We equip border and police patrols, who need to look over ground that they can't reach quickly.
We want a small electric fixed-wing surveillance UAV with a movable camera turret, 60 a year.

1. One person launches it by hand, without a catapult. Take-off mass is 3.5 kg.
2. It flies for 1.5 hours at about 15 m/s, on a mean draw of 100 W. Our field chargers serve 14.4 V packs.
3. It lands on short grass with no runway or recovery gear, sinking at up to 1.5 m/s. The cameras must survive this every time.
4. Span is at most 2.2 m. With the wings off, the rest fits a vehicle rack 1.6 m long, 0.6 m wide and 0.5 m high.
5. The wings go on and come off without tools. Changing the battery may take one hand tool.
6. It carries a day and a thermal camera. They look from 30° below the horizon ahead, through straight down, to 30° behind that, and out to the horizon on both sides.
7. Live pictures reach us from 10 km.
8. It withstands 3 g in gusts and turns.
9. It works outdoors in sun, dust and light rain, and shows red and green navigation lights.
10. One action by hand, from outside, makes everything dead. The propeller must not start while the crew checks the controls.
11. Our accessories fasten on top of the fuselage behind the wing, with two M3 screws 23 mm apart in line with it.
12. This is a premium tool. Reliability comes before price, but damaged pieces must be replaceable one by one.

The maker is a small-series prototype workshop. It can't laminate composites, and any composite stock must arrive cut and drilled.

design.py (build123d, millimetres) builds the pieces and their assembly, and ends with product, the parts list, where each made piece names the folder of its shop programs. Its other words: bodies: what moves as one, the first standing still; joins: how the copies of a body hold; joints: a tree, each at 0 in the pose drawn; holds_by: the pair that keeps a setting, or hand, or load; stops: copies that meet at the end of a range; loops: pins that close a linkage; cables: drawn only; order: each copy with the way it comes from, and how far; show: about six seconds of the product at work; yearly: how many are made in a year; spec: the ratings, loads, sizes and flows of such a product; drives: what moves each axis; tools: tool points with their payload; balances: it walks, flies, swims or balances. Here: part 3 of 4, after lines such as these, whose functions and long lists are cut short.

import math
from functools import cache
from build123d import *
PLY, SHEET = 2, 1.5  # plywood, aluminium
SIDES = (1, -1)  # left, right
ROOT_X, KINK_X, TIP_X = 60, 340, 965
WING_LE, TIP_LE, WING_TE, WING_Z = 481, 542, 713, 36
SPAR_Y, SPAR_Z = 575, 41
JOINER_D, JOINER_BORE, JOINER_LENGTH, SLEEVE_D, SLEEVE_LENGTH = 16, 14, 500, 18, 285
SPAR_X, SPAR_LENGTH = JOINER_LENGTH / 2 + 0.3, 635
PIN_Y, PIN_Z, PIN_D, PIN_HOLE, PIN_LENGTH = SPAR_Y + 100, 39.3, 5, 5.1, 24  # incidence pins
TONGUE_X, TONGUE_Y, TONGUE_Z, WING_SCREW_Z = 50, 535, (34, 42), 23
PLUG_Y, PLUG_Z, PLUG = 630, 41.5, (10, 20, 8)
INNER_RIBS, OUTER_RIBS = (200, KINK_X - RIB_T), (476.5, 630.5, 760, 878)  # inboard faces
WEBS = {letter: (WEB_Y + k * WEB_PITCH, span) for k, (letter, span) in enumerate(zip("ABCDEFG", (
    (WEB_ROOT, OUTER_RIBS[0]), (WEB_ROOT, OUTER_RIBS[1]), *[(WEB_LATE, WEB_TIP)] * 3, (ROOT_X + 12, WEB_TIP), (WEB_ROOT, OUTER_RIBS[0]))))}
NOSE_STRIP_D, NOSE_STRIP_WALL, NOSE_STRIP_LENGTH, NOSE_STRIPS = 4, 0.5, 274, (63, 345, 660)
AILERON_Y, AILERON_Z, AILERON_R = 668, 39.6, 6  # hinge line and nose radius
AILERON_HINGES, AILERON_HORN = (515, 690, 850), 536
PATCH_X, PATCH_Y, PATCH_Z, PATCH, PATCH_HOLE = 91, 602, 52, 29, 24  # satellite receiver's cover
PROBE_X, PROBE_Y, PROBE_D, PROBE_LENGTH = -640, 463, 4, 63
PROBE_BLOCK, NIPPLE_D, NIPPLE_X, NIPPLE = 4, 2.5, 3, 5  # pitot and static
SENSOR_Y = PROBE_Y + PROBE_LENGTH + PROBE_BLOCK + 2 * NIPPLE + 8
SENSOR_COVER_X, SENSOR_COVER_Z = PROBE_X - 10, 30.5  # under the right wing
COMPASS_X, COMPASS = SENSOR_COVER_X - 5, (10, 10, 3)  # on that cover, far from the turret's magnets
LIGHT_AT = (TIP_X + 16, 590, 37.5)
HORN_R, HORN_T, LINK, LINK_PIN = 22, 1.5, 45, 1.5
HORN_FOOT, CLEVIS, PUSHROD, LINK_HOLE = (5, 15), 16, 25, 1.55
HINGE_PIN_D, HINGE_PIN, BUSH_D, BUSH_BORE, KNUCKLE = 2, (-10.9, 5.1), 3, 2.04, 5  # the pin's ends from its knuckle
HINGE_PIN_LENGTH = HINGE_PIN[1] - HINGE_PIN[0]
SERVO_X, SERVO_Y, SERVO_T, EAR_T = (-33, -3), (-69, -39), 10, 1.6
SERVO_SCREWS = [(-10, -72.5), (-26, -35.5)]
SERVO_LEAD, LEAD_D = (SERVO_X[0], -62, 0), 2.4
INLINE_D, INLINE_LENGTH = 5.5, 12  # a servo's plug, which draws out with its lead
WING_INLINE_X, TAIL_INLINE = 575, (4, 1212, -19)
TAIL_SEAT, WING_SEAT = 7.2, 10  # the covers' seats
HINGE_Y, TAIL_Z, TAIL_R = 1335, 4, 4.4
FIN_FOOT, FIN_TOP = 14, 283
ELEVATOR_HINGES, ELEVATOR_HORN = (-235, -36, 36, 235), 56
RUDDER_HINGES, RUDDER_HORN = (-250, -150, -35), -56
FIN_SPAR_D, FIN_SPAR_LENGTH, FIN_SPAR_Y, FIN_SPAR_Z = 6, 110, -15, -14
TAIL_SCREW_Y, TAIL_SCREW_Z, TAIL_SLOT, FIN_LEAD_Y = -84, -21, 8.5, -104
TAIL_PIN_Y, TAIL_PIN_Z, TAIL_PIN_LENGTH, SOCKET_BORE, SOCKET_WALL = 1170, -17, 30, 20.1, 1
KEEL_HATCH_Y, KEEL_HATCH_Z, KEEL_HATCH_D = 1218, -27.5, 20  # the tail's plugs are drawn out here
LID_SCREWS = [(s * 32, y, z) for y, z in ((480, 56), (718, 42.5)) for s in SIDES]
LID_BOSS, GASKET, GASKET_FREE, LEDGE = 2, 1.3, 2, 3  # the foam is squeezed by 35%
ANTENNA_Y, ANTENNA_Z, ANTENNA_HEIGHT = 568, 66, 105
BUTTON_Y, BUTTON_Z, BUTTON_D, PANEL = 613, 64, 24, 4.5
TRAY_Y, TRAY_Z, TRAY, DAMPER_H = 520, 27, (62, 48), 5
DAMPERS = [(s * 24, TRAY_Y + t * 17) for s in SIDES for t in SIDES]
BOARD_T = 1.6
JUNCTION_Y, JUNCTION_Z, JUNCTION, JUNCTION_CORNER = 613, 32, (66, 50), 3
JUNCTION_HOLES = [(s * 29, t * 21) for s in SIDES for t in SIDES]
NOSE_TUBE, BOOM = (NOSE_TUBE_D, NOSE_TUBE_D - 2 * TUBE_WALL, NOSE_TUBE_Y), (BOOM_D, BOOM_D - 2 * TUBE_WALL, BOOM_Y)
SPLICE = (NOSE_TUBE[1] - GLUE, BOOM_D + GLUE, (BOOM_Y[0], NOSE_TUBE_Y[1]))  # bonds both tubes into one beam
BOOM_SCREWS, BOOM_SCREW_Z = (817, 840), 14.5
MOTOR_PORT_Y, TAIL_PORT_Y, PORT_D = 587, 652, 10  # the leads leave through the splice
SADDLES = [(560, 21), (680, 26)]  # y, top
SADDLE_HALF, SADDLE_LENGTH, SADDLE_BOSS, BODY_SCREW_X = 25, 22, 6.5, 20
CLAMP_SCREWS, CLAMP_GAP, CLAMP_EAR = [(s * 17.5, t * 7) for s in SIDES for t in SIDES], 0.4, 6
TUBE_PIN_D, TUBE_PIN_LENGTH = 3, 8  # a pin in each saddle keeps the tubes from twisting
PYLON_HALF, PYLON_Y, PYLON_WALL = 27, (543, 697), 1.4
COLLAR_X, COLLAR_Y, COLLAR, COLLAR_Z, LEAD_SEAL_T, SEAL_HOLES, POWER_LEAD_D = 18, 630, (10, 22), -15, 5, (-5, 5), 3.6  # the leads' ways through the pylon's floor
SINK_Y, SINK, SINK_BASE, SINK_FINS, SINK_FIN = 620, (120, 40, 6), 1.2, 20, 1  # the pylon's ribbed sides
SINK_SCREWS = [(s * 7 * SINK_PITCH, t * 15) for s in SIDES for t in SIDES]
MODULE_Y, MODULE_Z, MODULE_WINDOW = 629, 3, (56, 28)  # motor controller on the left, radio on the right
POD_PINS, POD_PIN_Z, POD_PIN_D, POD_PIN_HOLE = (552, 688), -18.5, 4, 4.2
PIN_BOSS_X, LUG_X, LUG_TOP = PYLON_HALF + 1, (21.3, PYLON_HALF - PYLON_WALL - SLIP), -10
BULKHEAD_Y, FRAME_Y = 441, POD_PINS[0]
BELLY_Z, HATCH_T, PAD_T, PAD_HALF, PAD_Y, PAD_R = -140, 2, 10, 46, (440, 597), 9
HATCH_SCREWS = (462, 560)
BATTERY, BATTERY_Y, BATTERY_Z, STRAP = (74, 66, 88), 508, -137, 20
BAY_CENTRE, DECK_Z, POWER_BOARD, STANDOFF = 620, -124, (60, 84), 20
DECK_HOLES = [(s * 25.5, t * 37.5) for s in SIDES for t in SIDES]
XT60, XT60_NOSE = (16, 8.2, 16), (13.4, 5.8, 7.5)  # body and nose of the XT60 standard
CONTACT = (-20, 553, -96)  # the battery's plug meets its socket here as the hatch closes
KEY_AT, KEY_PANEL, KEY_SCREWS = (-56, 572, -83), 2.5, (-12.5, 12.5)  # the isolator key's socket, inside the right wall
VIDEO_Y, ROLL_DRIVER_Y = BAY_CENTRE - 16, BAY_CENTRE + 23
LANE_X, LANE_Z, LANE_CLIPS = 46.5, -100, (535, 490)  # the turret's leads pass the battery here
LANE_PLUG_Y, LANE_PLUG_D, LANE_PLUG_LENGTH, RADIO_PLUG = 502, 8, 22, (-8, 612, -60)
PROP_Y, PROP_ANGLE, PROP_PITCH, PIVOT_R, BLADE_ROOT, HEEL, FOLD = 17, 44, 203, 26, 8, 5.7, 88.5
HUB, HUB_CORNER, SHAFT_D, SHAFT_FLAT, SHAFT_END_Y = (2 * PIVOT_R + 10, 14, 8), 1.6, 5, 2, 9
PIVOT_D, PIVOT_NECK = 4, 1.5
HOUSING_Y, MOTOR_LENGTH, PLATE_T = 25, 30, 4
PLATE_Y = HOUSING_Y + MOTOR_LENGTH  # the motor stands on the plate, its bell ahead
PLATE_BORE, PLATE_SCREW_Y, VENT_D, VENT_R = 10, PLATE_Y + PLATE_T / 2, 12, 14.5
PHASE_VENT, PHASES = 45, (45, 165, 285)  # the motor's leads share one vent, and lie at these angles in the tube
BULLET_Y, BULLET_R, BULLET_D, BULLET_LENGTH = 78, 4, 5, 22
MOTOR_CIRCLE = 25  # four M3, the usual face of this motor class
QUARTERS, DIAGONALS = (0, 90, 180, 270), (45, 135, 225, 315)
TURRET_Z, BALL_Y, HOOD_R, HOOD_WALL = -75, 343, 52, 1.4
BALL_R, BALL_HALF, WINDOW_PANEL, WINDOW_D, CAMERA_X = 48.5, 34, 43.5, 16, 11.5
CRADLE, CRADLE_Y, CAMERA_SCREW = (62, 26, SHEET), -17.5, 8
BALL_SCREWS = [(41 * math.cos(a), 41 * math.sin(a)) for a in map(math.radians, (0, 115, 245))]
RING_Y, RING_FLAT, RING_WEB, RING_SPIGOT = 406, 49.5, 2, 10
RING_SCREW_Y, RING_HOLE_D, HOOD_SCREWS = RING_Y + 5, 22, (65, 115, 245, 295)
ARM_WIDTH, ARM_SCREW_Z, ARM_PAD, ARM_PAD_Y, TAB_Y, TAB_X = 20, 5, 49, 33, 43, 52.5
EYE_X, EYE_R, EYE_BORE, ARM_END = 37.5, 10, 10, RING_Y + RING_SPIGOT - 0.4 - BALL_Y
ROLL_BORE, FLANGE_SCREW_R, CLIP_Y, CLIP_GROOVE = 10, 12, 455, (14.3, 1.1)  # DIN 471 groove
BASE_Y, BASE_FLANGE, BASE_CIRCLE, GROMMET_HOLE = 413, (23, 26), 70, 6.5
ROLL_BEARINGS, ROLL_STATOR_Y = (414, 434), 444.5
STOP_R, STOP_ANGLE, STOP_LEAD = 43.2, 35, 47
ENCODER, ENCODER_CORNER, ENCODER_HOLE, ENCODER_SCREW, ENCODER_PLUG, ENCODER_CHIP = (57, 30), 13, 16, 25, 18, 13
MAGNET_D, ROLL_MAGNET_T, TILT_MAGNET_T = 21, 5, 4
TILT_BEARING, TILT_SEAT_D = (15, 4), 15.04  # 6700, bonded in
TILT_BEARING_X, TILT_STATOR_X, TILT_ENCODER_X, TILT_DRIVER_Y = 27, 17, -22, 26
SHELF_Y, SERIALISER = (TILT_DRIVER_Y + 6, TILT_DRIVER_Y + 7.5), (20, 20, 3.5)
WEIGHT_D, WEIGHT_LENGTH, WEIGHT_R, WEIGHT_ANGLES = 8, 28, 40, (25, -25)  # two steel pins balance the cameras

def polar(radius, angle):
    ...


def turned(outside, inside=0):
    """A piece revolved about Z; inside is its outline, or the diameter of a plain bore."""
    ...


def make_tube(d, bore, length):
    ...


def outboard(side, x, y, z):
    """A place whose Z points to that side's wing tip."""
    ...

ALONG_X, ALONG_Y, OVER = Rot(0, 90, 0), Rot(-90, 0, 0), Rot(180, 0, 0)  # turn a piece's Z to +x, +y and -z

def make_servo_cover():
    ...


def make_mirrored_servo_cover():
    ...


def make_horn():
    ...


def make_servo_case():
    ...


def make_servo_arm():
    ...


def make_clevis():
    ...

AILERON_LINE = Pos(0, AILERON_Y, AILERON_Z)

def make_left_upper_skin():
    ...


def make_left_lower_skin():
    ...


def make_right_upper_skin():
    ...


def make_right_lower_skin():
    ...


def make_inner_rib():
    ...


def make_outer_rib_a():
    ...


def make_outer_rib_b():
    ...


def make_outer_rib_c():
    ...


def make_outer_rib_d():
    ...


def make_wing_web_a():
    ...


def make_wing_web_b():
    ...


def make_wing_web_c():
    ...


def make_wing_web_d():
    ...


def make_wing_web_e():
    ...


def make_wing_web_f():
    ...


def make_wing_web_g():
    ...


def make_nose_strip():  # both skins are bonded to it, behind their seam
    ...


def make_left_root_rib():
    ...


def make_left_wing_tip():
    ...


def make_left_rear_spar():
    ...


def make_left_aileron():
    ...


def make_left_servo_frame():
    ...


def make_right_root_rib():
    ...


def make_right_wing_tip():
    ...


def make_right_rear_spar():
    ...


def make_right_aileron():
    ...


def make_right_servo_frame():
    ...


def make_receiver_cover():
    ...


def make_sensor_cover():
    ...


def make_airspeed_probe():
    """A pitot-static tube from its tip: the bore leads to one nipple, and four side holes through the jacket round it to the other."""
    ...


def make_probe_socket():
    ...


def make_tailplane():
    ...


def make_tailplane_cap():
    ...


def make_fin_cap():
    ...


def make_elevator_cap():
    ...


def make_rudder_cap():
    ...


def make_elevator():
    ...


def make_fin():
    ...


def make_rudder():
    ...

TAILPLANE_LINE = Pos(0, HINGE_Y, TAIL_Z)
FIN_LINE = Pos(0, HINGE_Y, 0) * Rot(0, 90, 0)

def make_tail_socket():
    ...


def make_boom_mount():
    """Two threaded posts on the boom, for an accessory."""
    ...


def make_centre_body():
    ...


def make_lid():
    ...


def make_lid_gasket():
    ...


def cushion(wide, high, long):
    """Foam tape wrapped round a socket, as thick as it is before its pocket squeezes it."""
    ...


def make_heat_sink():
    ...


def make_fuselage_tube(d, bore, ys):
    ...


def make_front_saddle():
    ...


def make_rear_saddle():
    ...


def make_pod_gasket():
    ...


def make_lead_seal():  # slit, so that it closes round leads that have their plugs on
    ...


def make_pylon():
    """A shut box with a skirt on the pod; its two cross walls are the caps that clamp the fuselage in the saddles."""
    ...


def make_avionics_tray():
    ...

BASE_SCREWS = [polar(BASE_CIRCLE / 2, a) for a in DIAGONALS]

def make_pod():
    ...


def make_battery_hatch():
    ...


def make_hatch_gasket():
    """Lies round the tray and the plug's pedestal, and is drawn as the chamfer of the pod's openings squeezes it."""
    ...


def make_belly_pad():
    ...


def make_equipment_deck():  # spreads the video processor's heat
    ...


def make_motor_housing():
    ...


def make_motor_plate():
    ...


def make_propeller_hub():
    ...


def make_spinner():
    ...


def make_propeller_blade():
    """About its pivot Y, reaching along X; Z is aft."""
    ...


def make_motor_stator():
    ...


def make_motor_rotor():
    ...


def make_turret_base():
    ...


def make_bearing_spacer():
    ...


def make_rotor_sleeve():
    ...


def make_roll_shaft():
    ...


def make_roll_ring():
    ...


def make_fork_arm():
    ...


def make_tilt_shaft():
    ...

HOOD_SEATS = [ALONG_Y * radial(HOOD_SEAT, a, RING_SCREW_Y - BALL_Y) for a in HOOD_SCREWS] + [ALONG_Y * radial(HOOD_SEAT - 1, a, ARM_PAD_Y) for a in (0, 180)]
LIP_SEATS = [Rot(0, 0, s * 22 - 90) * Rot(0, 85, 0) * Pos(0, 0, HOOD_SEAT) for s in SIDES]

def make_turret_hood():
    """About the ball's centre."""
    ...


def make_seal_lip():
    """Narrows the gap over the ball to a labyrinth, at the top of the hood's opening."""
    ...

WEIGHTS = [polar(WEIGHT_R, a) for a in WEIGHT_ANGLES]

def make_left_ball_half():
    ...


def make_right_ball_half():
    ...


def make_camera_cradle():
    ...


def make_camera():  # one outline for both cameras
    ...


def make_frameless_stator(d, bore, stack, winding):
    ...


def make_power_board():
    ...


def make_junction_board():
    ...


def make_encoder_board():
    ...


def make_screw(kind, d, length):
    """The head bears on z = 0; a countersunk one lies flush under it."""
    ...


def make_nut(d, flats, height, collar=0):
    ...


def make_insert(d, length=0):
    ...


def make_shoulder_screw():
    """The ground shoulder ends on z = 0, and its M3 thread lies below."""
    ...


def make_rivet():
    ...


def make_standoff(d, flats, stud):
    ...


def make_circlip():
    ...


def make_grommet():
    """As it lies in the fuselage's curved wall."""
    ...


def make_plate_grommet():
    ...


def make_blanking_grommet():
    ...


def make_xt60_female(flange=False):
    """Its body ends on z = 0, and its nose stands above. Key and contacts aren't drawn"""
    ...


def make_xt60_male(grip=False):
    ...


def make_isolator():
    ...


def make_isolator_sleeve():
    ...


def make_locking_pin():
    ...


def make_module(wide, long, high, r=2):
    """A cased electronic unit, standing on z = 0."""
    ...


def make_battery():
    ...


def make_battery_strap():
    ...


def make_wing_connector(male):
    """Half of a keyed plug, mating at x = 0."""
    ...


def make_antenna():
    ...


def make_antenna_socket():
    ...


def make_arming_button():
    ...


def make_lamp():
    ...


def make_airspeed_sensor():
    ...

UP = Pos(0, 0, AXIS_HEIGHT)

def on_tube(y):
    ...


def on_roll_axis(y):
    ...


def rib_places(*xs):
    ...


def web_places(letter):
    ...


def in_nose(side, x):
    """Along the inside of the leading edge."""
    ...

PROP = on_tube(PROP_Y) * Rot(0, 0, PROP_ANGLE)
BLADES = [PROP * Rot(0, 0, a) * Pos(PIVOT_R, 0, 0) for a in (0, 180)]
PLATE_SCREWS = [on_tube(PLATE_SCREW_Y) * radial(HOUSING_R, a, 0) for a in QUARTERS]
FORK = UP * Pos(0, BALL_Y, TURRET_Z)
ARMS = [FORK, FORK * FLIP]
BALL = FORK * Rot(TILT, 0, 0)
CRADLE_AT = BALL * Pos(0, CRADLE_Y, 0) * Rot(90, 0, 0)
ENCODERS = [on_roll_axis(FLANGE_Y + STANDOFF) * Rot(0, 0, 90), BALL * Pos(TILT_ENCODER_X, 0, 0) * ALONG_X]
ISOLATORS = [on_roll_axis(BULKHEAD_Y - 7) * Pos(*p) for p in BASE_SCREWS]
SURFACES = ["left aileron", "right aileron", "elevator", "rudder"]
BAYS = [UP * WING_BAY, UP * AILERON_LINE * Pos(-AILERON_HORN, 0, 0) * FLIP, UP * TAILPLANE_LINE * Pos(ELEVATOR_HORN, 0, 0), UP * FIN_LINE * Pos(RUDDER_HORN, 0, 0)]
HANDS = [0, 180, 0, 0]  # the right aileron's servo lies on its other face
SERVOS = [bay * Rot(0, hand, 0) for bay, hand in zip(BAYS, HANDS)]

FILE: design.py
INLINES = [*(UP * outboard(s, WING_INLINE_X, AILERON_Y + SERVO_LEAD[1], AILERON_Z) for s in SIDES), *(UP * Pos(s * TAIL_INLINE[0], *TAIL_INLINE[1:]) * ALONG_Y for s in SIDES)]
HINGES = [[UP * line * outboard(s, x, 0, 0) for x in xs]
          for line, s, xs in ((AILERON_LINE, 1, AILERON_HINGES), (AILERON_LINE, -1, AILERON_HINGES), (TAILPLANE_LINE, 1, ELEVATOR_HINGES), (FIN_LINE, 1, RUDDER_HINGES))]
SINKS = [UP * Pos(0, SINK_Y, 0) * Rot(0, 0, a) * Plane.YZ.offset(PYLON_HALF).location for a in (0, 180)]
KEY = UP * Plane(KEY_AT, x_dir=(0, 1, 0), z_dir=(-1, 0, 0)).location
CLEVISES = [bay * Pos(0, y, HORN_R) * Rot(0, 0, a) for bay in BAYS for y, a in ((-LINK, 0), (0, 180))]
POWER_AT = UP * Pos(0, BAY_CENTRE, DECK_Z + SHEET + STANDOFF)
JUNCTION_AT = UP * Pos(0, JUNCTION_Y, JUNCTION_Z)
AUTOPILOT_Z = TRAY_Z + DAMPER_H + PLY

if __name__ == "__main__":
    blade, inner_rib, fork_arm, horn, servo_cover = make_propeller_blade(), make_inner_rib(), make_fork_arm(), make_horn(), make_servo_cover()
    servo_case, servo_arm, clevis, encoder_board, camera = make_servo_case(), make_servo_arm(), make_clevis(), make_encoder_board(), make_camera()
    m2x5, m3x12, tapping = make_screw("pan", 2, 5), make_screw("button", 3, 12), make_screw("pan", 2.2, 6.5)
    m3_insert, m4_insert, driver = make_insert(3), make_insert(4), make_module(26, 26, 6)
    assembly = Compound(children=[
        UP * make_centre_body(),  # Centre body-1
        UP * make_lid_gasket(),  # Lid gasket-1
        UP * make_lid(),  # Lid-1
        *[UP * Pos(x, y, z - LID_BOSS) * make_insert(2) for x, y, z in LID_SCREWS],  # Lid insert
        *[UP * Pos(*p) * m2x5 for p in LID_SCREWS],  # Lid screw
        UP * Pos(0, ANTENNA_Y, ANTENNA_Z) * make_antenna_socket(),  # Antenna socket-1
        UP * Pos(0, ANTENNA_Y, ANTENNA_Z) * make_nut(6.35, 8, 1.5),  # Antenna nut-1
        UP * Pos(0, ANTENNA_Y, ANTENNA_Z + 1.5) * make_antenna(),  # Antenna-1
        UP * Pos(0, BUTTON_Y, BUTTON_Z) * make_arming_button(),  # Arming button-1
        UP * Pos(0, BUTTON_Y, BUTTON_Z - PANEL) * OVER * make_nut(12, 14, 2),  # Button nut-1
        *[UP * Pos(x, y, TRAY_Z) * make_tube(8, 3, DAMPER_H) for x, y in DAMPERS],  # Tray damper
        UP * Pos(0, TRAY_Y, TRAY_Z + DAMPER_H) * make_avionics_tray(),  # Avionics tray-1
        UP * Pos(0, TRAY_Y, AUTOPILOT_Z) * make_module(54, 39, 15, 4),  # Autopilot-1
        JUNCTION_AT * make_junction_board(),  # Junction board-1
        *[JUNCTION_AT * Pos(x, y, BOARD_T) * tapping for x, y in JUNCTION_HOLES],  # Junction screw
        *[UP * Pos(s * ROOT_X, PLUG_Y, PLUG_Z) * Rot(0, 0, 90 - 90 * s) * make_wing_connector(False) for s in SIDES],  # Wing socket
        *[UP * outboard(s, ROOT_X - PLUG[0] / 2, PLUG_Y, PLUG_Z) * cushion(PLUG[2], PLUG[1], 9) for s in SIDES],  # Wing socket cushion
        UP * Pos(0, SADDLES[0][0], 0) * make_front_saddle(),  # Front saddle-1
        UP * Pos(0, SADDLES[1][0], 0) * make_rear_saddle(),  # Rear saddle-1
        *[UP * Pos(s * BODY_SCREW_X, y, top) * m4_insert for y, top in SADDLES for s in SIDES],  # Saddle insert
        *[UP * Pos(s * BODY_SCREW_X, y, top + SADDLE_BOSS) * make_screw("button", 4, 12) for y, top in SADDLES for s in SIDES],  # Saddle screw
        *[UP * Pos(u, y + v, CLAMP_GAP) * OVER * m3_insert for y, _ in SADDLES for u, v in CLAMP_SCREWS],  # Clamp insert
        *[UP * Pos(u, y + v, -CLAMP_EAR) * OVER * m3x12 for y, _ in SADDLES for u, v in CLAMP_SCREWS],  # Clamp screw
        UP * make_pylon(),  # Pylon-1
        *[place * make_heat_sink() for place in SINKS],  # Heat sink
        *[place * Pos(*p, SINK_BASE) * tapping for place in SINKS for p in SINK_SCREWS],  # Sink screw
        UP * outboard(1, PYLON_HALF, MODULE_Y, MODULE_Z) * OVER * make_module(26, 52, 10),  # Motor controller-1
        UP * outboard(-1, PYLON_HALF, MODULE_Y, MODULE_Z) * OVER * make_module(24, 48, 7),  # Radio-1
        *[UP * Pos(s * COLLAR_X, COLLAR_Y, COLLAR_Z - LEAD_SEAL_T) * make_lead_seal() for s in SIDES],  # Lead seal
        *[UP * Pos(0, y, BOOM[1] / 2 - 0.5) * make_tube(TUBE_PIN_D, 0, TUBE_PIN_LENGTH) for y, _ in SADDLES],  # Tube pin
        UP * make_fuselage_tube(*NOSE_TUBE),  # Nose tube-1
        UP * make_fuselage_tube(*SPLICE),  # Splice sleeve-1
        UP * make_fuselage_tube(*BOOM),  # Tail boom-1
        *[UP * place * make_grommet() for place in (Pos(0, MOTOR_PORT_Y, 0) * ALONG_X, Pos(0, TAIL_PORT_Y, 0))],  # Tube grommet
        UP * make_boom_mount(),  # Boom mount-1
        *[UP * Pos(0, y, BOOM_SCREW_Z) * make_insert(3, 4) for y in BOOM_SCREWS],  # Boom insert
        *[UP * Pos(0, y, BOOM_SCREW_Z) * make_screw("button", 3, 4) for y in BOOM_SCREWS],  # Boom screw

        on_tube(HOUSING_Y) * make_motor_housing(),  # Motor housing-1
        on_tube(PLATE_Y) * make_motor_plate(),  # Motor plate-1
        on_tube(PLATE_Y) * Pos(*polar(VENT_R, -PHASE_VENT)) * make_plate_grommet(),  # Plate grommet-1
        *[on_tube(BULLET_Y) * Pos(*polar(BULLET_R, -a)) * make_tube(BULLET_D, 0, BULLET_LENGTH) for a in PHASES],  # Motor plug
        *[place * make_screw("sunk", 2, 5) for place in PLATE_SCREWS],  # Plate screw
        on_tube(PLATE_Y) * OVER * make_motor_stator(),  # Motor stator-1
        on_tube(PLATE_Y) * Rot(0, 0, PROP_ANGLE) * make_motor_rotor(),  # Motor rotor-1
        *[on_tube(PLATE_Y + PLATE_T) * Pos(*polar(MOTOR_CIRCLE / 2, a)) * make_screw("sunk", 3, 8) for a in QUARTERS],  # Motor screw
        PROP * make_propeller_hub(),  # Propeller hub-1
        PROP * Pos(0, SHAFT_FLAT + 5, 0) * ALONG_Y * make_screw("set", 3, 5),  # Hub set screw-1
        PROP * Pos(0, 0, -HUB[2] / 2) * OVER * make_nut(5, 8, 2.5),  # Shaft nut-1
        *[place * blade for place in BLADES],  # Propeller blade
        *[place * ALONG_Y * Pos(0, 0, -HUB[1] / 2) * make_shoulder_screw() for place in BLADES],  # Pivot bolt
        *[place * Rot(90, 0, 0) * Pos(0, 0, HUB[1] / 2) * make_tube(6, 3.2, PIVOT_NECK) for place in BLADES],  # Pivot spacer
        *[place * Rot(90, 0, 0) * Pos(0, 0, HUB[1] / 2 + PIVOT_NECK) * make_nut(3, 5.5, 2.4, 1.6) for place in BLADES],  # Pivot nut
        PROP * Pos(0, 0, -PROP_Y) * make_spinner(),  # Spinner-1
        on_tube(SHAFT_END_Y - 1.5) * OVER * m2x5,  # Spinner screw-1

        UP * outboard(1, -JOINER_LENGTH / 2, SPAR_Y, SPAR_Z) * make_tube(JOINER_D, JOINER_BORE, JOINER_LENGTH),  # Wing joiner-1
        *[UP * outboard(s, ROOT_X + 0.5, SPAR_Y, SPAR_Z) * make_tube(SLEEVE_D, JOINER_D + 0.15, SLEEVE_LENGTH) for s in SIDES],  # Spar sleeve
        *[UP * outboard(s, SPAR_X, SPAR_Y, SPAR_Z) * make_tube(JOINER_D, 15, SPAR_LENGTH) for s in SIDES],  # Wing spar
        UP * make_left_upper_skin(),  # Left upper skin-1
        UP * make_left_lower_skin(),  # Left lower skin-1
        UP * make_right_upper_skin(),  # Right upper skin-1
        UP * make_right_lower_skin(),  # Right lower skin-1
        *[place * inner_rib for place in rib_places(*INNER_RIBS)],  # Inner rib
        *[place * make_outer_rib_a() for place in rib_places(OUTER_RIBS[0])],  # Outer rib A
        *[place * make_outer_rib_b() for place in rib_places(OUTER_RIBS[1])],  # Outer rib B
        *[place * make_outer_rib_c() for place in rib_places(OUTER_RIBS[2])],  # Outer rib C
        *[place * make_outer_rib_d() for place in rib_places(OUTER_RIBS[3])],  # Outer rib D
        *[place * make_wing_web_a() for place in web_places("A")],  # Wing web A
        *[place * make_wing_web_b() for place in web_places("B")],  # Wing web B
        *[place * make_wing_web_c() for place in web_places("C")],  # Wing web C
        *[place * make_wing_web_d() for place in web_places("D")],  # Wing web D
        *[place * make_wing_web_e() for place in web_places("E")],  # Wing web E
        *[place * make_wing_web_f() for place in web_places("F")],  # Wing web F
        *[place * make_wing_web_g() for place in web_places("G")],  # Wing web G
        *[in_nose(s, x) * make_nose_strip() for s in SIDES for x in NOSE_STRIPS],  # Nose strip
        UP * make_left_root_rib(),  # Left root rib-1
        UP * make_right_root_rib(),  # Right root rib-1
        UP * make_left_wing_tip(),  # Left wing tip-1
        UP * make_right_wing_tip(),  # Right wing tip-1
        UP * make_left_rear_spar(),  # Left rear spar-1
        UP * make_right_rear_spar(),  # Right rear spar-1
        UP * AILERON_LINE * make_left_aileron(),  # Left aileron-1
        UP * AILERON_LINE * make_right_aileron(),  # Right aileron-1
        BAYS[0] * make_left_servo_frame(),  # Left servo frame-1
        BAYS[1] * make_right_servo_frame(),  # Right servo frame-1
        *[UP * outboard(s, ROOT_X - PIN_LENGTH / 2, PIN_Y, PIN_Z) * make_tube(PIN_D, 0, PIN_LENGTH) for s in SIDES],  # Incidence pin
        *[UP * Pos(s * ROOT_X, PLUG_Y, PLUG_Z) * Rot(0, 0, 90 - 90 * s) * make_wing_connector(True) for s in SIDES],  # Wing plug
        *[UP * Pos(s * TONGUE_X, TONGUE_Y, TONGUE_Z[0]) * OVER * m4_insert for s in SIDES],  # Wing insert
        *[UP * Pos(s * TONGUE_X, TONGUE_Y, WING_SCREW_Z) * OVER * make_screw("thumb", 4, 16) for s in SIDES],  # Wing thumb screw
        UP * outboard(1, *LIGHT_AT) * make_lamp(),  # Red light-1
        UP * outboard(-1, *LIGHT_AT) * make_lamp(),  # Green light-1
        UP * make_receiver_cover(),  # Receiver cover-1
        UP * Pos(PATCH_X, PATCH_Y, PATCH_Z) * OVER * make_module(22, 22, 7, 3),  # Satellite receiver-1
        UP * make_sensor_cover(),  # Sensor cover-1
        UP * Pos(COMPASS_X, SENSOR_Y, SENSOR_COVER_Z) * make_module(*COMPASS),  # Compass-1
        UP * make_probe_socket(),  # Probe socket-1
        UP * Pos(PROBE_X, PROBE_Y, WING_Z) * ALONG_Y * make_airspeed_probe(),  # Airspeed probe-1
        *[UP * Pos(PROBE_X + s * NIPPLE_X, PROBE_Y + PROBE_LENGTH + PROBE_BLOCK, WING_Z) * ALONG_Y * make_tube(4, 2, 2 * NIPPLE) for s in SIDES],  # Probe hose
        UP * Pos(PROBE_X, SENSOR_Y, WING_Z) * make_airspeed_sensor(),  # Airspeed sensor-1

        UP * make_tail_socket(),  # Tail socket-1
        UP * Pos(0, TAIL_PIN_Y, TAIL_PIN_Z) * make_tube(TUBE_PIN_D, 0, TAIL_PIN_LENGTH),  # Tail pin-1
        UP * Pos(0, KEEL_HATCH_Y, KEEL_HATCH_Z) * make_blanking_grommet(),  # Keel grommet-1
        UP * TAILPLANE_LINE * make_tailplane(),  # Tailplane-1
        UP * TAILPLANE_LINE * make_elevator(),  # Elevator-1
        *[UP * TAILPLANE_LINE * Rot(0, a, 0) * make_tailplane_cap() for a in (180, 0)],  # Tailplane cap
        *[UP * TAILPLANE_LINE * Rot(0, a, 0) * make_elevator_cap() for a in (180, 0)],  # Elevator cap
        UP * FIN_LINE * make_fin(),  # Fin-1
        UP * FIN_LINE * make_rudder(),  # Rudder-1
        UP * Pos(0, HINGE_Y + FIN_SPAR_Y, FIN_SPAR_Z) * make_tube(FIN_SPAR_D, 4, FIN_SPAR_LENGTH),  # Fin spar-1
        UP * FIN_LINE * make_fin_cap(),  # Fin cap-1
        UP * FIN_LINE * make_rudder_cap(),  # Rudder cap-1
        UP * Pos(0, HINGE_Y + TAIL_SCREW_Y, FIN_FOOT) * OVER * m4_insert,  # Fin insert-1
        UP * Pos(0, HINGE_Y + TAIL_SCREW_Y, TAIL_SCREW_Z) * OVER * make_screw("cap", 4, 40),  # Tail screw-1

        *[place * Pos(0, 0, -KNUCKLE / 2) * make_tube(BUSH_D, BUSH_BORE, KNUCKLE) for places in HINGES for place in places],  # Hinge bush
        *[place * Pos(0, 0, HINGE_PIN[0]) * make_tube(HINGE_PIN_D, 0, HINGE_PIN_LENGTH) for places in HINGES for place in places],  # Hinge pin
        *[place * make_tube(INLINE_D, 0, INLINE_LENGTH) for place in INLINES],  # Servo plug
        *[place * servo_case for place in SERVOS],  # Servo case
        *[bay * Pos(0, -LINK, 0) * Rot(0, 0, hand) * servo_arm for bay, hand in zip(BAYS, HANDS)],  # Servo arm
        *[bay * Pos(-x if hand else x, y, EAR_T / 2) * tapping for bay, hand in zip(BAYS, HANDS) for x, y in SERVO_SCREWS],  # Servo screw
        *[bay * Plane.YZ.offset(-HORN_T / 2).location * horn for bay in BAYS],  # Horn
        *[place * clevis for place in CLEVISES],  # Clevis
        *[place * Pos(0, CLEVIS, 0) * ALONG_Y * make_nut(2, 4, 1.6) for place in CLEVISES],  # Clevis lock nut
        *[bay * outboard(1, -2.5, y, HORN_R) * make_tube(LINK_PIN, 0, 5) for bay in BAYS for y in (-LINK, 0)],  # Clevis pin
        *[bay * Pos(0, (PUSHROD - LINK) / 2, HORN_R) * ALONG_Y * turned([(1, -PUSHROD), (1, 0)]) for bay in BAYS],  # Pushrod
        *[BAYS[k] * Pos(0, 0, seat) * servo_cover for k, seat in ((0, WING_SEAT), (2, TAIL_SEAT), (3, TAIL_SEAT))],  # Servo cover

        BAYS[1] * Pos(0, 0, WING_SEAT) * make_mirrored_servo_cover(),  # Mirrored servo cover-1

        UP * make_pod(),  # Pod-1
        UP * make_pod_gasket(),  # Pod gasket-1
        UP * Pos(*CONTACT) * make_xt60_female(),  # Battery plug-1
        UP * Pos(*CONTACT) * make_xt60_male(),  # Battery socket-1
        UP * Pos(*CONTACT) * Pos(0, 0, XT60[2] / 2) * cushion(*XT60[:2], 15),  # Battery socket cushion-1
        KEY * make_xt60_female(flange=True),  # Key socket-1
        KEY * make_xt60_male(grip=True),  # Isolator key-1
        *[KEY * Pos(x, 0, KEY_PANEL) * make_screw("button", 2.5, 6) for x in KEY_SCREWS],  # Key socket screw
        *[UP * Pos(s * LANE_X, LANE_PLUG_Y, LANE_Z) * ALONG_Y * make_tube(LANE_PLUG_D, 0, LANE_PLUG_LENGTH) for s in SIDES],  # Turret plug
        UP * Pos(*RADIO_PLUG) * ALONG_Y * make_tube(LANE_PLUG_D, 0, LANE_PLUG_LENGTH),  # Radio plug-1
        *[UP * outboard(1, PIN_BOSS_X, y, POD_PIN_Z) * make_locking_pin() for y in POD_PINS],  # Locking pin
        UP * make_battery_hatch(),  # Battery hatch-1
        UP * make_hatch_gasket(),  # Hatch gasket-1
        UP * Pos(0, 0, BELLY_Z - HATCH_T - PAD_T) * make_belly_pad(),  # Belly pad-1
        *[UP * Pos(0, y, BELLY_Z) * OVER * m4_insert for y in HATCH_SCREWS],  # Hatch insert
        *[UP * Pos(0, y, BELLY_Z - HATCH_T) * OVER * make_screw("button", 4, 8) for y in HATCH_SCREWS],  # Hatch screw
        UP * Pos(0, BATTERY_Y, BATTERY_Z) * make_battery(),  # Battery-1
        UP * Pos(0, BATTERY_Y, BATTERY_Z) * make_battery_strap(),  # Battery strap-1
        UP * Pos(0, BAY_CENTRE, DECK_Z) * make_equipment_deck(),  # Equipment deck-1
        *[UP * Pos(x, BAY_CENTRE + y, DECK_Z) * m3_insert for x, y in DECK_HOLES],  # Deck insert
        *[POWER_AT * Pos(x, y, -STANDOFF) * make_standoff(3, 5.5, 6) for x, y in DECK_HOLES],  # Deck standoff
        UP * Pos(0, VIDEO_Y, DECK_Z + SHEET) * make_module(38, 38, 11),  # Video processor-1
        UP * Pos(0, ROLL_DRIVER_Y, DECK_Z + SHEET) * driver,  # Turret driver-1
        POWER_AT * make_power_board(),  # Power board-1
        *[POWER_AT * Pos(x, y, BOARD_T) * make_screw("button", 3, 6) for x, y in DECK_HOLES],  # Power board screw

        on_roll_axis(BASE_Y) * make_turret_base(),  # Turret base-1
        *[place * make_isolator() for place in ISOLATORS],  # Isolator
        *[place * make_isolator_sleeve() for place in ISOLATORS],  # Isolator sleeve
        *[place * Pos(0, 0, -0.6) * OVER * m3x12 for place in ISOLATORS],  # Base screw
        *[on_roll_axis(BULKHEAD_Y) * Pos(*p) * OVER * m3_insert for p in BASE_SCREWS],  # Base insert
        *[on_roll_axis(y) * make_tube(24, 18.3, 5) for y in ROLL_BEARINGS],  # Roll bearing outer ring
        *[on_roll_axis(y) * make_tube(17.9, 15, 5) for y in ROLL_BEARINGS],  # Roll bearing inner ring
        on_roll_axis(ROLL_BEARINGS[0] + 5) * make_bearing_spacer(),  # Bearing spacer-1
        on_roll_axis(RING_Y) * make_roll_shaft(),  # Roll shaft-1
        on_roll_axis(ROLL_BEARINGS[1] + 5) * make_rotor_sleeve(),  # Rotor sleeve-1
        on_roll_axis(ROLL_STATOR_Y) * make_frameless_stator(40, 25.5, 8, 3.6),  # Roll stator-1
        on_roll_axis(ROLL_STATOR_Y - 2) * make_tube(24.7, 17, 12),  # Roll rotor-1
        on_roll_axis(CLIP_Y + 0.05) * make_circlip(),  # Circlip-1
        *[ENCODERS[0] * Pos(s * ENCODER_SCREW, 0, -STANDOFF) * make_standoff(2, 4, 3) for s in SIDES],  # Encoder standoff
        *[place * encoder_board for place in ENCODERS],  # Encoder board
        *[ENCODERS[0] * Pos(s * ENCODER_SCREW, 0, BOARD_T) * m2x5 for s in SIDES],  # Roll encoder screw
        ENCODERS[0] * Pos(0, 0, BOARD_T + 0.7) * make_tube(MAGNET_D, 15.05, ROLL_MAGNET_T),  # Roll magnet-1
        on_roll_axis(RING_Y) * make_roll_ring(),  # Roll ring-1
        *[on_roll_axis(RING_Y) * Pos(*polar(FLANGE_SCREW_R, a)) * OVER * make_screw("button", 2.5, 6) for a in QUARTERS],  # Ring screw
        on_roll_axis(RING_Y + RING_WEB) * Pos(0, STOP_R) * make_screw("cap", 3, 5),  # Stop screw-1
        on_roll_axis(RING_Y) * Pos(0, STOP_R) * OVER * make_nut(3, 5.5, 2.4),  # Stop nut-1
        *[place * fork_arm for place in ARMS],  # Fork arm
        *[place * outboard(1, TAB_X, RING_SCREW_Y - BALL_Y, s * ARM_SCREW_Z) * make_screw("sunk", 2.5, 6) for place in ARMS for s in SIDES],  # Fork screw
        *[place * Pos(EYE_X, -EYE_R, 0) * Rot(90, 0, 0) * make_screw("set", 2.5, 5) for place in ARMS],  # Fork set screw
        FORK * make_turret_hood(),  # Turret hood-1
        *[FORK * place * m2x5 for place in HOOD_SEATS],  # Hood screw
        FORK * make_seal_lip(),  # Seal lip-1
        *[FORK * place * make_rivet() for place in LIP_SEATS],  # Lip rivet
        FORK * ALONG_X * make_tilt_shaft(),  # Tilt shaft-1
        *[FORK * outboard(s, TILT_BEARING_X, 0, 0) * make_tube(TILT_BEARING[0], 12.7, TILT_BEARING[1]) for s in SIDES],  # Tilt bearing outer ring
        *[FORK * outboard(s, TILT_BEARING_X, 0, 0) * make_tube(12.3, EYE_BORE, TILT_BEARING[1]) for s in SIDES],  # Tilt bearing inner ring
        BALL * outboard(1, TILT_STATOR_X, 0, 0) * make_frameless_stator(30, 19, 6, 2.5),  # Tilt stator-1
        FORK * outboard(1, TILT_STATOR_X - 1, 0, 0) * make_tube(18.2, 12, 8),  # Tilt rotor-1
        ENCODERS[1] * Pos(0, 0, BOARD_T + 0.7) * make_tube(MAGNET_D, 12, TILT_MAGNET_T),  # Tilt magnet-1
        *[ENCODERS[1] * Pos(s * ENCODER_SCREW, 0, BOARD_T) * tapping for s in SIDES],  # Tilt encoder screw
        BALL * make_left_ball_half(),  # Left ball half-1
        BALL * make_right_ball_half(),  # Right ball half-1
        *[BALL * outboard(-1, 1.6, y, z) * tapping for y, z in BALL_SCREWS],  # Shell screw
        BALL * Pos(0, SHELF_Y[0], 0) * Rot(90, 0, 0) * driver,  # Turret driver-2
        BALL * Pos(0, SHELF_Y[1], 0) * ALONG_Y * make_module(*SERIALISER),  # Video serialiser-1
        *[BALL * outboard(1, -WEIGHT_LENGTH / 2, y, z) * make_tube(WEIGHT_D, 0, WEIGHT_LENGTH) for y, z in WEIGHTS],  # Counterweight
        CRADLE_AT * make_camera_cradle(),  # Camera cradle-1
        CRADLE_AT * Pos(CAMERA_X, 0, CRADLE[2]) * camera,  # Day camera-1
        CRADLE_AT * Pos(-CAMERA_X, 0, CRADLE[2]) * camera,  # Thermal camera-1
        *[CRADLE_AT * Pos(s * CAMERA_X, t * CAMERA_SCREW) * OVER * m2x5 for s in SIDES for t in SIDES],  # Camera screw
        BALL * Pos(CAMERA_X, -WINDOW_PANEL, 0) * ALONG_Y * make_tube(WINDOW_D, 0, 1),  # Day window-1
        BALL * Pos(-CAMERA_X, -WINDOW_PANEL, 0) * ALONG_Y * make_tube(WINDOW_D, 0, 1),  # Thermal window-1
    ])


# ---------------------------------------------------------------- Pieces

DARK, PALE, GREY, BLACK, ANODISED = "#454648 paint", "#b9babb paint", "#949597 paint", "#1e1e20 paint", "black anodised"


def made(material, finish, *names, **more):
    return {name: {"folder": name.lower().replace(" ", "_"), "material": material, "finish": finish, **more} for name in names}


def bought(what, *names, **more):
    return {name: {"bought": what, **more} for name in names}


def thread(d, start, end, male=False, pitch=None):
    return {"male": male, "d": d, "pitch": pitch or {2: 0.4, 2.5: 0.45, 3: 0.5, 4: 0.7, 5: 0.8, 6.35: 0.706, 12: 0.75}[d], "from": list(start), "to": list(end)}


def on_axis(d, start, end, male=False, pitch=None):
    return thread(d, (0, 0, start), (0, 0, end), male, pitch)


def carbon(name, d, bore, length):
    return bought(f"carbon fibre tube {d} x {bore}, cut to {length}", name, material="carbon fibre", finish="#2e2f31 plastic", grams=round(math.pi / 4 * (d**2 - bore**2) * length * 0.00155, 1))


MOTOR = "brushless outrunner motor 3515, 42 x 30, 580 KV, 14.4 V 45 A 650 W, shaft 5, two shielded ball bearings"
SERVO = "digital wing servo 30 x 30 x 10, metal gears 300:1, potentiometer, 6 V 1 A, 0.7 N m"
ROLL_MOTOR = "frameless torque motor 40 x 8, bore 17, 0.1 N m, gimbal winding for 4 cells"
TILT_MOTOR = "frameless torque motor 30 x 6, bore 12, 0.04 N m, gimbal winding for 4 cells"
STEEL, BLACKENED = {"finish": "stainless steel"}, {"finish": "blackened stainless steel"}

PIECES = {
    **made("ABS", DARK, "Left upper skin", "Left lower skin", "Right upper skin", "Right lower skin"),
    **made("PA12", DARK, "Centre body", "Left wing tip", "Right wing tip", "Left aileron", "Right aileron", "Left rear spar", "Right rear spar", "Left servo frame", "Right servo frame",
           "Tail socket", "Tailplane", "Elevator", "Fin", "Rudder", "Left ball half", "Right ball half", "Seal lip", "Spinner", "Sensor cover",
           "Tailplane cap", "Elevator cap", "Fin cap", "Rudder cap", "Boom mount"),
    **made("PA12", PALE, "Lid", "Servo cover", "Mirrored servo cover", "Receiver cover"),
    **made("PA12", GREY, "Pod", "Turret hood"),
    **made("PA12", BLACK, "Pylon", "Battery hatch"),
    **made("PA12", "black plastic", "Front saddle", "Rear saddle", "Left root rib", "Right root rib", "Probe socket"),
    **made("ABS", "white plastic", "Inner rib", "Outer rib A", "Outer rib B", "Outer rib C", "Outer rib D", "Nose strip"),
    **made("foam", "beige foam", *(f"Wing web {letter}" for letter in WEBS)),  # a rigid core grade
    **made("plywood", "plywood", "Avionics tray"),
    **made("foam", "black foam", "Belly pad", "Lead seal"),
    **made("aluminium 6061-T6", "aluminium", "Motor housing", "Motor plate", "Roll shaft", "Tilt shaft", "Bearing spacer", "Rotor sleeve"),
    **made("aluminium 6061-T6", ANODISED, "Turret base", "Roll ring", "Fork arm", "Horn", "Camera cradle", "Equipment deck", "Heat sink"),
    **made("aluminium 7075-T6", ANODISED, "Propeller hub"),
    **made("FR4", "green", "Power board", "Junction board", "Encoder board"),
    # The shop doesn't cut carbon: these three are ordered with their pin holes and cable ports drilled
    **{name: entry for tube, (d, bore, (front, back)) in (("Nose tube", NOSE_TUBE), ("Splice sleeve", SPLICE), ("Tail boom", BOOM)) for name, entry in carbon(tube, d, bore, back - front).items()},
    **carbon("Wing joiner", JOINER_D, JOINER_BORE, JOINER_LENGTH),
    **carbon("Spar sleeve", SLEEVE_D, JOINER_D + 0.15, SLEEVE_LENGTH),
    **carbon("Wing spar", JOINER_D, 15, SPAR_LENGTH),
    **carbon("Fin spar", FIN_SPAR_D, 4, FIN_SPAR_LENGTH),
    **bought(MOTOR, "Motor stator", finish="copper", grams=98, threads=[thread(3, (*polar(MOTOR_CIRCLE / 2, a), 0), (*polar(MOTOR_CIRCLE / 2, a), 5)) for a in QUARTERS]),
    **bought(MOTOR, "Motor rotor", finish="aluminium", grams=62, threads=[on_axis(5, -41, -46, True), on_axis(2, -46, -41.5)]),
    **bought(f"folding propeller blade 15 x 8, root {BLADE_ROOT}, pivot {PIVOT_D}", "Propeller blade", material="carbon fibre", finish="#2e2f31 plastic", grams=13),
    **bought(SERVO, "Servo case", material="aluminium", finish=ANODISED, grams=21),
    **bought(SERVO, "Servo arm", material="PA6-GF30", finish="black plastic", grams=2),
    **bought("model aircraft clevis M2, pin 1.5", "Clevis", material="PA6-GF30", finish="black plastic", grams=0.3, threads=[thread(2, (0, CLEVIS, 0), (0, 8.5, 0))]),
    **bought(ROLL_MOTOR, "Roll stator", finish="copper", grams=60),
    **bought(ROLL_MOTOR, "Roll rotor", finish="nickel", grams=22),
    **bought(TILT_MOTOR, "Tilt stator", finish="copper", grams=25),
    **bought(TILT_MOTOR, "Tilt rotor", finish="nickel", grams=9),
    **bought("BEARING 6802", "Roll bearing outer ring", "Roll bearing inner ring", **STEEL),
    **bought("sealed ball bearing 6700, 10 x 15 x 4", "Tilt bearing outer ring", "Tilt bearing inner ring", grams=1, **STEEL),
    **bought("ring magnet 21 x 15 x 5, N42SH, magnetised across", "Roll magnet", finish="nickel", grams=6.4),
    **bought("ring magnet 21 x 12 x 4, N42SH, magnetised across", "Tilt magnet", finish="nickel", grams=7),
    **bought("colour camera module 5 megapixel with lens, 5 V 1.2 W", "Day camera", finish="black plastic", grams=16, threads=[thread(2, (0, s * CAMERA_SCREW, 0), (0, s * CAMERA_SCREW, 4.5)) for s in SIDES]),
    **bought("thermal camera core 640 x 512 with lens, 5 V 1 W", "Thermal camera", finish="black plastic", grams=22, threads=[thread(2, (0, s * CAMERA_SCREW, 0), (0, s * CAMERA_SCREW, 4.5)) for s in SIDES]),
    **bought("coated glass window 16 x 1", "Day window", material="glass", finish="clear", grams=0.5),
    **bought("germanium window 16 x 1", "Thermal window", material="germanium", finish="chrome", grams=1.1),
    **bought("lithium-ion battery pack 4S3P 21700, 14.4 V 15 Ah 216 Wh, 60 A, with protection board, thermistor and leads", "Battery", finish="blue plastic", grams=880),
    **bought("XT60 connector, female, 60 A", "Battery plug", material="PA6", finish="yellow plastic", grams=3.3),
    **bought("XT60 connector, male, 60 A", "Battery socket", material="PA6", finish="yellow plastic", grams=3.4),
    **bought("XT60 panel connector, female, 60 A, with two M2.5 nuts", "Key socket", material="PA6", finish="black plastic", grams=5.5, threads=[thread(2.5, (x, 0, 0), (x, 0, -4)) for x in KEY_SCREWS]),
    **bought("XT60 shorting key, male, 60 A", "Isolator key", material="PA6", finish="red plastic", grams=6),
    **bought("hook-and-loop strap 20 x 350", "Battery strap", material="fabric", finish="black fabric", grams=5),
    **bought("brushless speed controller 60 A, 4S, with electric brake", "Motor controller", finish="black plastic", grams=45),
    **bought("autopilot module with inertial sensors and barometer, 5 V 2 W", "Autopilot", finish="orange plastic", grams=39),
    **bought("data and video radio module 2.4 GHz, 9 V 6 W", "Radio", finish="aluminium", grams=20),
    **bought("video compression module, two streams from one coaxial serial link with power over the coax, 9 V 3 W", "Video processor", finish="aluminium", grams=22),
    **bought("camera serialiser module, two camera inputs to one coaxial link, 9 V over the coax, 5 V out, 0.5 W", "Video serialiser", finish="green plastic", grams=3),
    **bought("three-phase gimbal driver module with inertial sensor and SPI angle input, 8 to 18 V 2.5 A", "Turret driver", finish="blue plastic", grams=6),
    **bought("GNSS receiver module with patch antenna, 5 V 0.2 W", "Satellite receiver", finish="beige plastic", grams=8),
    **bought("differential pressure sensor module with two ports, I2C, 5 V", "Airspeed sensor", finish="black plastic", grams=3),
    **bought("three-axis compass module, I2C, 5 V", "Compass", finish="green plastic", grams=0.6),
    **bought("pitot-static tube 4 x 63, with two 2.5 nipples", "Airspeed probe", grams=4.5, **STEEL),
    **bought("silicone hose 2 x 4", "Probe hose", material="silicone", finish="white rubber", grams=0.1),
    **bought("sleeve dipole antenna 2.4 GHz, SMA", "Antenna", finish="black plastic", grams=10, threads=[on_axis(6.35, 0, 6)]),
    **bought("SMA bulkhead socket, right angle", "Antenna socket", finish="brass", grams=4, threads=[on_axis(6.35, -PANEL, 7, True)]),
    **bought("SMA nut 1/4-36", "Antenna nut", grams=0.3, threads=[on_axis(6.35, 0, 1.5)], **BLACKENED),
    **bought("sealed latching push button 12 mm with a red lamp, 24 V 1 A", "Arming button", finish="black plastic", grams=6, threads=[on_axis(12, 0, -10, True)]),
    **bought("panel nut M12 x 0.75", "Button nut", grams=0.9, threads=[on_axis(12, 0, 2)], **STEEL),
    **bought("keyed wing socket, 10 poles, 3 A", "Wing socket", finish="green plastic", grams=2.5),
    **bought("keyed wing plug, 10 poles, 3 A", "Wing plug", finish="green plastic", grams=2.5),
    **bought("keyed in-line plug and socket, 3 poles, 2 A", "Servo plug", finish="white plastic", grams=0.4),  # each mated in-line pair is drawn as one body
    **bought("keyed in-line plug and socket, 9 poles and one coaxial, 3 A", "Turret plug", "Radio plug", finish="black plastic", grams=2.5),
    **bought("sleeved bullet plug and socket 3.5, 60 A", "Motor plug", finish="black plastic", grams=1.8),
    **bought("LED 5", "Red light", finish="#e0203c plastic"),
    **bought("LED 5", "Green light", finish="#20b050 plastic"),
    **bought("soft EPDM foam tape 2 x 2, self-adhesive", "Lid gasket", material="foam", finish="black foam", grams=0.4),
    **bought("soft EPDM foam tape 3 x 2, self-adhesive", "Pod gasket", material="foam", finish="black foam", grams=0.3),
    **bought("soft EPDM foam tape 1.5 x 1.5, self-adhesive", "Hatch gasket", material="foam", finish="black foam", grams=0.1),
    **bought("double-sided foam tape 9 x 1.5", "Wing socket cushion", material="foam", finish="black foam", grams=0.1),
    **bought("double-sided foam tape 15 x 1.5", "Battery socket cushion", material="foam", finish="black foam", grams=0.2),
    **bought("silicone gel damper 8 x 5, self-adhesive", "Tray damper", material="rubber", finish="blue rubber", grams=0.3),
    **bought("isolating grommet for a 6.5 hole in 3 mm", "Isolator", material="rubber EPDM", finish="black rubber", grams=0.3),  # drawn as squeezed to its sleeve's length
    **bought("split cable grommet, bore 7, for a 10 hole in 3 mm", "Tube grommet", material="rubber EPDM", finish="black rubber", grams=0.4),
    **bought("flanged cable bush, bore 9, for a 12 hole in 4 mm", "Plate grommet", material="silicone", finish="black rubber", grams=0.3),
    **bought("blanking grommet for a 20 hole in 1.5 mm", "Keel grommet", material="rubber EPDM", finish="black rubber", grams=1),
    **bought("flanged grommet sleeve 3.2 x 4.2 x 7", "Isolator sleeve", grams=0.5, **STEEL),
    **bought("ball detent pin 4 x 56, stainless, with an aluminium knob 11", "Locking pin", grams=7.2, **STEEL),
    **bought("shaft circlip DIN 471 15 x 1, groove 14.3 x 1.1", "Circlip", material="spring steel", finish="blackened spring steel", grams=0.7, flexible=True),
    **bought("male-female hexagon standoff M3 x 20 + 6, aluminium", "Deck standoff", finish="aluminium", grams=1.4, threads=[on_axis(3, 0, -6, True), on_axis(3, STANDOFF, STANDOFF - 6)]),
    **bought("male-female hexagon standoff M2 x 20 + 3, aluminium", "Encoder standoff", finish="aluminium", grams=0.7, threads=[on_axis(2, 0, -3, True), on_axis(2, STANDOFF, STANDOFF - 6)]),
    **bought("knurled thumb screw M4 x 16, with collar, head 16 x 9.5, aluminium", "Wing thumb screw", finish=ANODISED, grams=3.2, threads=[on_axis(4, 0, -16, True)]),
    **bought("tubular rivet DIN 7340 2 x 0.4 x 3.5", "Lip rivet", material="brass C260", finish="blackened brass", grams=0.1, set=True),
    **bought("ISO7045 M2x5", "Lid screw", "Hood screw", "Spinner screw", "Camera screw", "Roll encoder screw", **BLACKENED),
    **bought("ISO10642 M2x5", "Plate screw", **STEEL),
    **bought("TAPPING 2.2x6.5", "Servo screw", "Junction screw", "Tilt encoder screw", "Shell screw", **STEEL),
    **bought("TAPPING 2.2x6.5", "Sink screw", **BLACKENED),
    **bought("ISO7380 M2.5x6", "Ring screw", "Key socket screw", **STEEL),
    **bought("ISO7380 M3x4", "Boom screw", **STEEL),
    **bought("ISO7380 M3x6", "Power board screw", **STEEL),
    **bought("ISO7380 M3x12", "Clamp screw", "Base screw", **STEEL),
    # Each blade pulls with 850 N on a full pack, which bends the shoulder with 240 MPa
    **bought("shoulder screw 4 x 14, M3, 12.9", "Pivot bolt", material="alloy steel 12.9", finish="black zinc flake steel", grams=2.5, threads=[on_axis(3, -PIVOT_NECK, -7, True)]),
    **bought("spacer 3.2 x 6 x 1.5", "Pivot spacer", grams=0.2, **BLACKENED),
    **bought("ISO7380 M4x8", "Hatch screw", **STEEL),
    **bought("ISO7380 M4x12", "Saddle screw", **STEEL),
    **bought("ISO4762 M3x5", "Stop screw", **STEEL),
    **bought("ISO4032 M3", "Stop nut", **STEEL),
    **bought("ISO4762 M4x40", "Tail screw", **STEEL),
    **bought("ISO10642 M2.5x6", "Fork screw", **BLACKENED),
    **bought("ISO10642 M3x8", "Motor screw", **STEEL),
    **bought("ISO4026 M2.5x5", "Fork set screw", **STEEL),
    **bought("ISO4026 M3x5", "Hub set screw", **STEEL),
    **bought("ISO10511 M3", "Pivot nut", **BLACKENED),
    **bought("ISO4032 M2", "Clevis lock nut", **BLACKENED),
    **bought("ISO4035 M5", "Shaft nut", **STEEL),
    **bought("ISO2338 5x24", "Incidence pin", **STEEL),
    **bought("ISO2338 3x8", "Tube pin", **STEEL),
    **bought("ISO2338 3x30", "Tail pin", **STEEL),
    **bought("ISO2338 8x28", "Counterweight", **STEEL),
    **bought("grooved pin ISO 8741 2 x 16", "Hinge pin", grams=0.4, **STEEL),
    **bought("plain bush 2 x 3 x 5, bore 2.04, brass", "Hinge bush", material="brass C360", finish="brass", grams=0.16),
    **bought("grooved pin DIN 1473 1.5 x 5", "Clevis pin", grams=0.07, **STEEL),
    **bought("ROD M2x25", "Pushrod", **STEEL),
    **bought("INSERT M2x3", "Lid insert"),
    **bought("INSERT M3x4", "Boom insert"),
    **bought("INSERT M3x6", "Clamp insert", "Deck insert", "Base insert"),
    **bought("INSERT M4x6", "Saddle insert", "Wing insert", "Fin insert", "Hatch insert"),
}


def copies(name, count=1, first=1):
    return [f"{name}-{k}" for k in range(first, first + count)]


def one(*names):
    return [name if name[-1].isdigit() or name[0] == "@" else f"{name}-1" for name in names]


def joined(how, base, *others):
    return [[other, *one(base), how] for other in one(*others)]


def point(place, x=0, y=0, z=0):
    return [round(v, 3) for v in (place * Pos(x, y, z)).position]


def way(place, x=0, y=0, z=0):
    return [round(v, 5) for v in (place * Pos(x, y, z)).position - place.position]


def wing_ribs(k):
    return [*copies("Inner rib", 2, 2 * k - 1), *(f"Outer rib {letter}-{k}" for letter in "ABCD")]


def wing_webs(k):
    return [f"Wing web {letter}-{k}" for letter in WEBS]


def hinge_parts(name, k):
    return copies(f"Hinge {name}", len(HINGES[k - 1]), 1 + sum(map(len, HINGES[:k - 1])))


def wing_joins(hand, k, light):
    """Only the root rib is bonded to the spar."""
    frame = [*wing_ribs(k), *wing_webs(k), *copies("Nose strip", 3, 3 * k - 2), f"{hand} root rib", f"{hand} rear spar", f"{hand} wing tip"]
    return [*joined("glue", f"Spar sleeve-{k}", f"Wing spar-{k}", f"{hand} root rib"),
            *joined("glue", f"{hand} lower skin", f"{hand} upper skin", f"{hand} servo frame", *frame), *joined("glue", f"{hand} upper skin", *frame),
            *joined("glue", f"{hand} root rib", f"Incidence pin-{k}", f"Wing plug-{k}"), *joined("press", f"{hand} root rib", f"Wing insert-{k}"),
            *joined("glue", f"{hand} rear spar", *hinge_parts("bush", k)), *joined("glue", f"{hand} wing tip", light)]


# ---------------------------------------------------------------- Order of assembly

ABOVE, BELOW, AHEAD, BEHIND, LEFT, RIGHT = [0, 0, 1], [0, 0, -1], [0, -1, 0], [0, 1, 0], [1, 0, 0], [-1, 0, 0]


def put(names, source=None, travel=40):
    step = {"put": one(*([names] if isinstance(names, str) else names))}
    return {**step, "from": source, "travel": travel} if source else step


def unit(name, source, travel, *steps):
    """Builds a group aside, and puts it in."""
    return [{"group": name, "steps": list(steps)}, put(f"@{name}", source, travel)]


def servo_steps(k, cover):
    out, across = way(BAYS[k - 1], z=1), way(BAYS[k - 1], x=-1)
    return [put([f"Servo case-{k}", f"Servo arm-{k}"], out), put(copies("Servo screw", 2, 2 * k - 1), out),
            *unit(f"{SURFACES[k - 1]} link", out, 30, put(f"Pushrod-{k}"),
                  *(put(f"{name}-{2 * k - n}", end) for name in ("Clevis lock nut", "Clevis") for n, end in enumerate((BEHIND, AHEAD)))),
            put(copies("Clevis pin", 2, 2 * k - 1), across, 15), put(cover, out)]


def hinge_steps(k):
    """Each pin is laid in its trough and pushed home, until its grooves bite in the flap's ear."""
    back = [-v for v in way(HINGES[k - 1][0], z=1)]
    path = [[(HINGE_PIN_LENGTH + 0.3) * v for v in back], [15 * v for v in (RIGHT if SURFACES[k - 1] == "rudder" else BELOW)]]
    return [put(hinge_parts("bush", k), back, 10), put(SURFACES[k - 1].capitalize(), BEHIND), {**put(hinge_parts("pin", k)), "path": path}, put(f"Horn-{k}", way(BAYS[k - 1], z=1))]


def wing_steps(hand, k, outer, inner, light, cover, inside=(), outside=()):
    ribs = wing_ribs(k)
    return unit(f"{hand} wing", outer, 260, put(f"Spar sleeve-{k}"), put(ribs[:2], outer, 220), put(f"Wing spar-{k}", outer, 120), put(ribs[2:], outer, 430),
                put(f"{hand} root rib", inner), put(wing_webs(k), ABOVE), put(f"Wing insert-{k}", BELOW), put([f"Incidence pin-{k}", f"Wing plug-{k}"], inner),
                *unit(f"{hand} aileron", BEHIND, 80, put(f"{hand} rear spar"), *hinge_steps(k)),
                *unit(f"{hand} lower shell", BELOW, 50, put(f"{hand} lower skin"), put([f"{hand} servo frame", *copies("Nose strip", 3, 3 * k - 2)], ABOVE)),
                put(f"Servo plug-{k}", ABOVE), *inside, put(f"{hand} upper skin", ABOVE), *outside, put(f"{hand} wing tip", outer), put(light, outer), *servo_steps(k, cover))


def sink_steps(k, module, side):
    return [*unit(module.lower(), side, 40, put(f"Heat sink-{k}"), put(module, [-v for v in side])), put(copies("Sink screw", 4, 4 * k - 3), side)]


def bearing(name, k):
    return [f"{name} bearing outer ring-{k}", f"{name} bearing inner ring-{k}"]


LOOK, BACK = way(BALL, y=-1), way(BALL, y=1)
ROLL_DRIVE_STEPS = unit(
    "roll drive", AHEAD, 80, put("Turret base"), put(bearing("Roll", 1), BEHIND, 50), put("Bearing spacer", BEHIND, 50), put(bearing("Roll", 2), BEHIND), put("Roll stator", BEHIND),
    put(copies("Isolator", 4), AHEAD), put(copies("Isolator sleeve", 4), AHEAD), put("Roll shaft", AHEAD, 70), put("Rotor sleeve", BEHIND), put("Roll rotor", BEHIND), put("Circlip", BEHIND),
    put(copies("Encoder standoff", 2), BEHIND), put("Encoder board-1", BEHIND), put(copies("Roll encoder screw", 2), BEHIND), put("Roll magnet", BEHIND),
    put("Roll ring", AHEAD), put(copies("Ring screw", 4), AHEAD), put("Stop screw", BEHIND, 70), put("Stop nut", AHEAD))
BALL_STEPS = unit(
    "ball", RIGHT, 110, put("Left ball half"), put(bearing("Tilt", 1), RIGHT), put("Tilt stator", RIGHT), put(["Turret driver-2", "Video serialiser", *copies("Counterweight", 2)], RIGHT),
    *unit("tilt shaft", RIGHT, 70, put("Tilt shaft"), put("Tilt rotor", LEFT), put("Tilt magnet", RIGHT)),
    *unit("cameras", RIGHT, 80, put("Camera cradle"), put(["Day camera", "Thermal camera"], LOOK), put(copies("Camera screw", 4), BACK)),
    *unit("right half", RIGHT, 60, put("Right ball half"), put(bearing("Tilt", 2), LEFT), put("Encoder board-2", LEFT), put(copies("Tilt encoder screw", 2), LEFT)),
    put(copies("Shell screw", 3), RIGHT, 50), put(["Day window", "Thermal window"], LOOK))
POD_STEPS = unit(
    "pod", BELOW, 80, put("Pod"), put(copies("Base insert", 4), AHEAD, 50), put(copies("Hatch insert", 2), BELOW), put(copies("Deck insert", 4), ABOVE, 130),
    *unit("contact", BELOW, 80, put("Battery socket"), {**put("Battery socket cushion"), "in_place": "wound"}),
    {**put("Key socket"), "path": [[12, 0, 0], [0, BAY_CENTRE - KEY_AT[1], 0], [40, 0, 0], [0, 0, 100]]}, put(copies("Key socket screw", 2), RIGHT),
    # The deck goes in with its leads on. The turret's leads meet them later, at the two plugs beside the battery opening.
    *unit("deck", ABOVE, 130, put("Equipment deck"), put(["Video processor", "Turret driver-1"], ABOVE)),
    put(copies("Deck standoff", 4), ABOVE, 130), put("Power board", ABOVE, 100), put(copies("Power board screw", 4), ABOVE, 100), *ROLL_DRIVE_STEPS, put(copies("Base screw", 4), AHEAD, 60),
    put("Fork arm-1", LEFT), put(copies("Fork screw", 2), LEFT), *BALL_STEPS, put("Fork arm-2", RIGHT), put(copies("Fork screw", 2, 3), RIGHT), put(copies("Fork set screw", 2), AHEAD, 60),
    *unit("hood", AHEAD, 140, put("Turret hood"), put("Seal lip", BEHIND, 140), *(put(f"Lip rivet-{k}", way(place, z=1)) for k, place in enumerate(LIP_SEATS, 1))),
    *(put(f"Hood screw-{k}", way(place, z=1)) for k, place in enumerate(HOOD_SEATS, 1)),
    *({**put(f"Turret plug-{k}"), "path": [[-s * LANE_X, 0, 0], [0, 0, -60]]} for k, s in enumerate(SIDES, 1)), put(["Radio plug", "Pod gasket"], ABOVE, 60),
    *unit("battery", BELOW, 100, put("Battery hatch"), put("Belly pad", BELOW), put("Hatch gasket", ABOVE, 60), put(["Battery", "Battery plug"], ABOVE), {**put("Battery strap"), "in_place": "threaded"}), put(copies("Hatch screw", 2), BELOW))
ORDER = [
    put("Centre body"), put(copies("Lid insert", 4), ABOVE),
    *(step for k, side in enumerate((LEFT, RIGHT), 1) for step in unit(f"wing socket {k}", side, 40, put(f"Wing socket-{k}"), {**put(f"Wing socket cushion-{k}"), "in_place": "wound"})),
    *unit("front saddle", BELOW, 40, put("Front saddle"), put([*copies("Saddle insert", 2), "Tube pin-1"], ABOVE), put(copies("Clamp insert", 4), BELOW)),
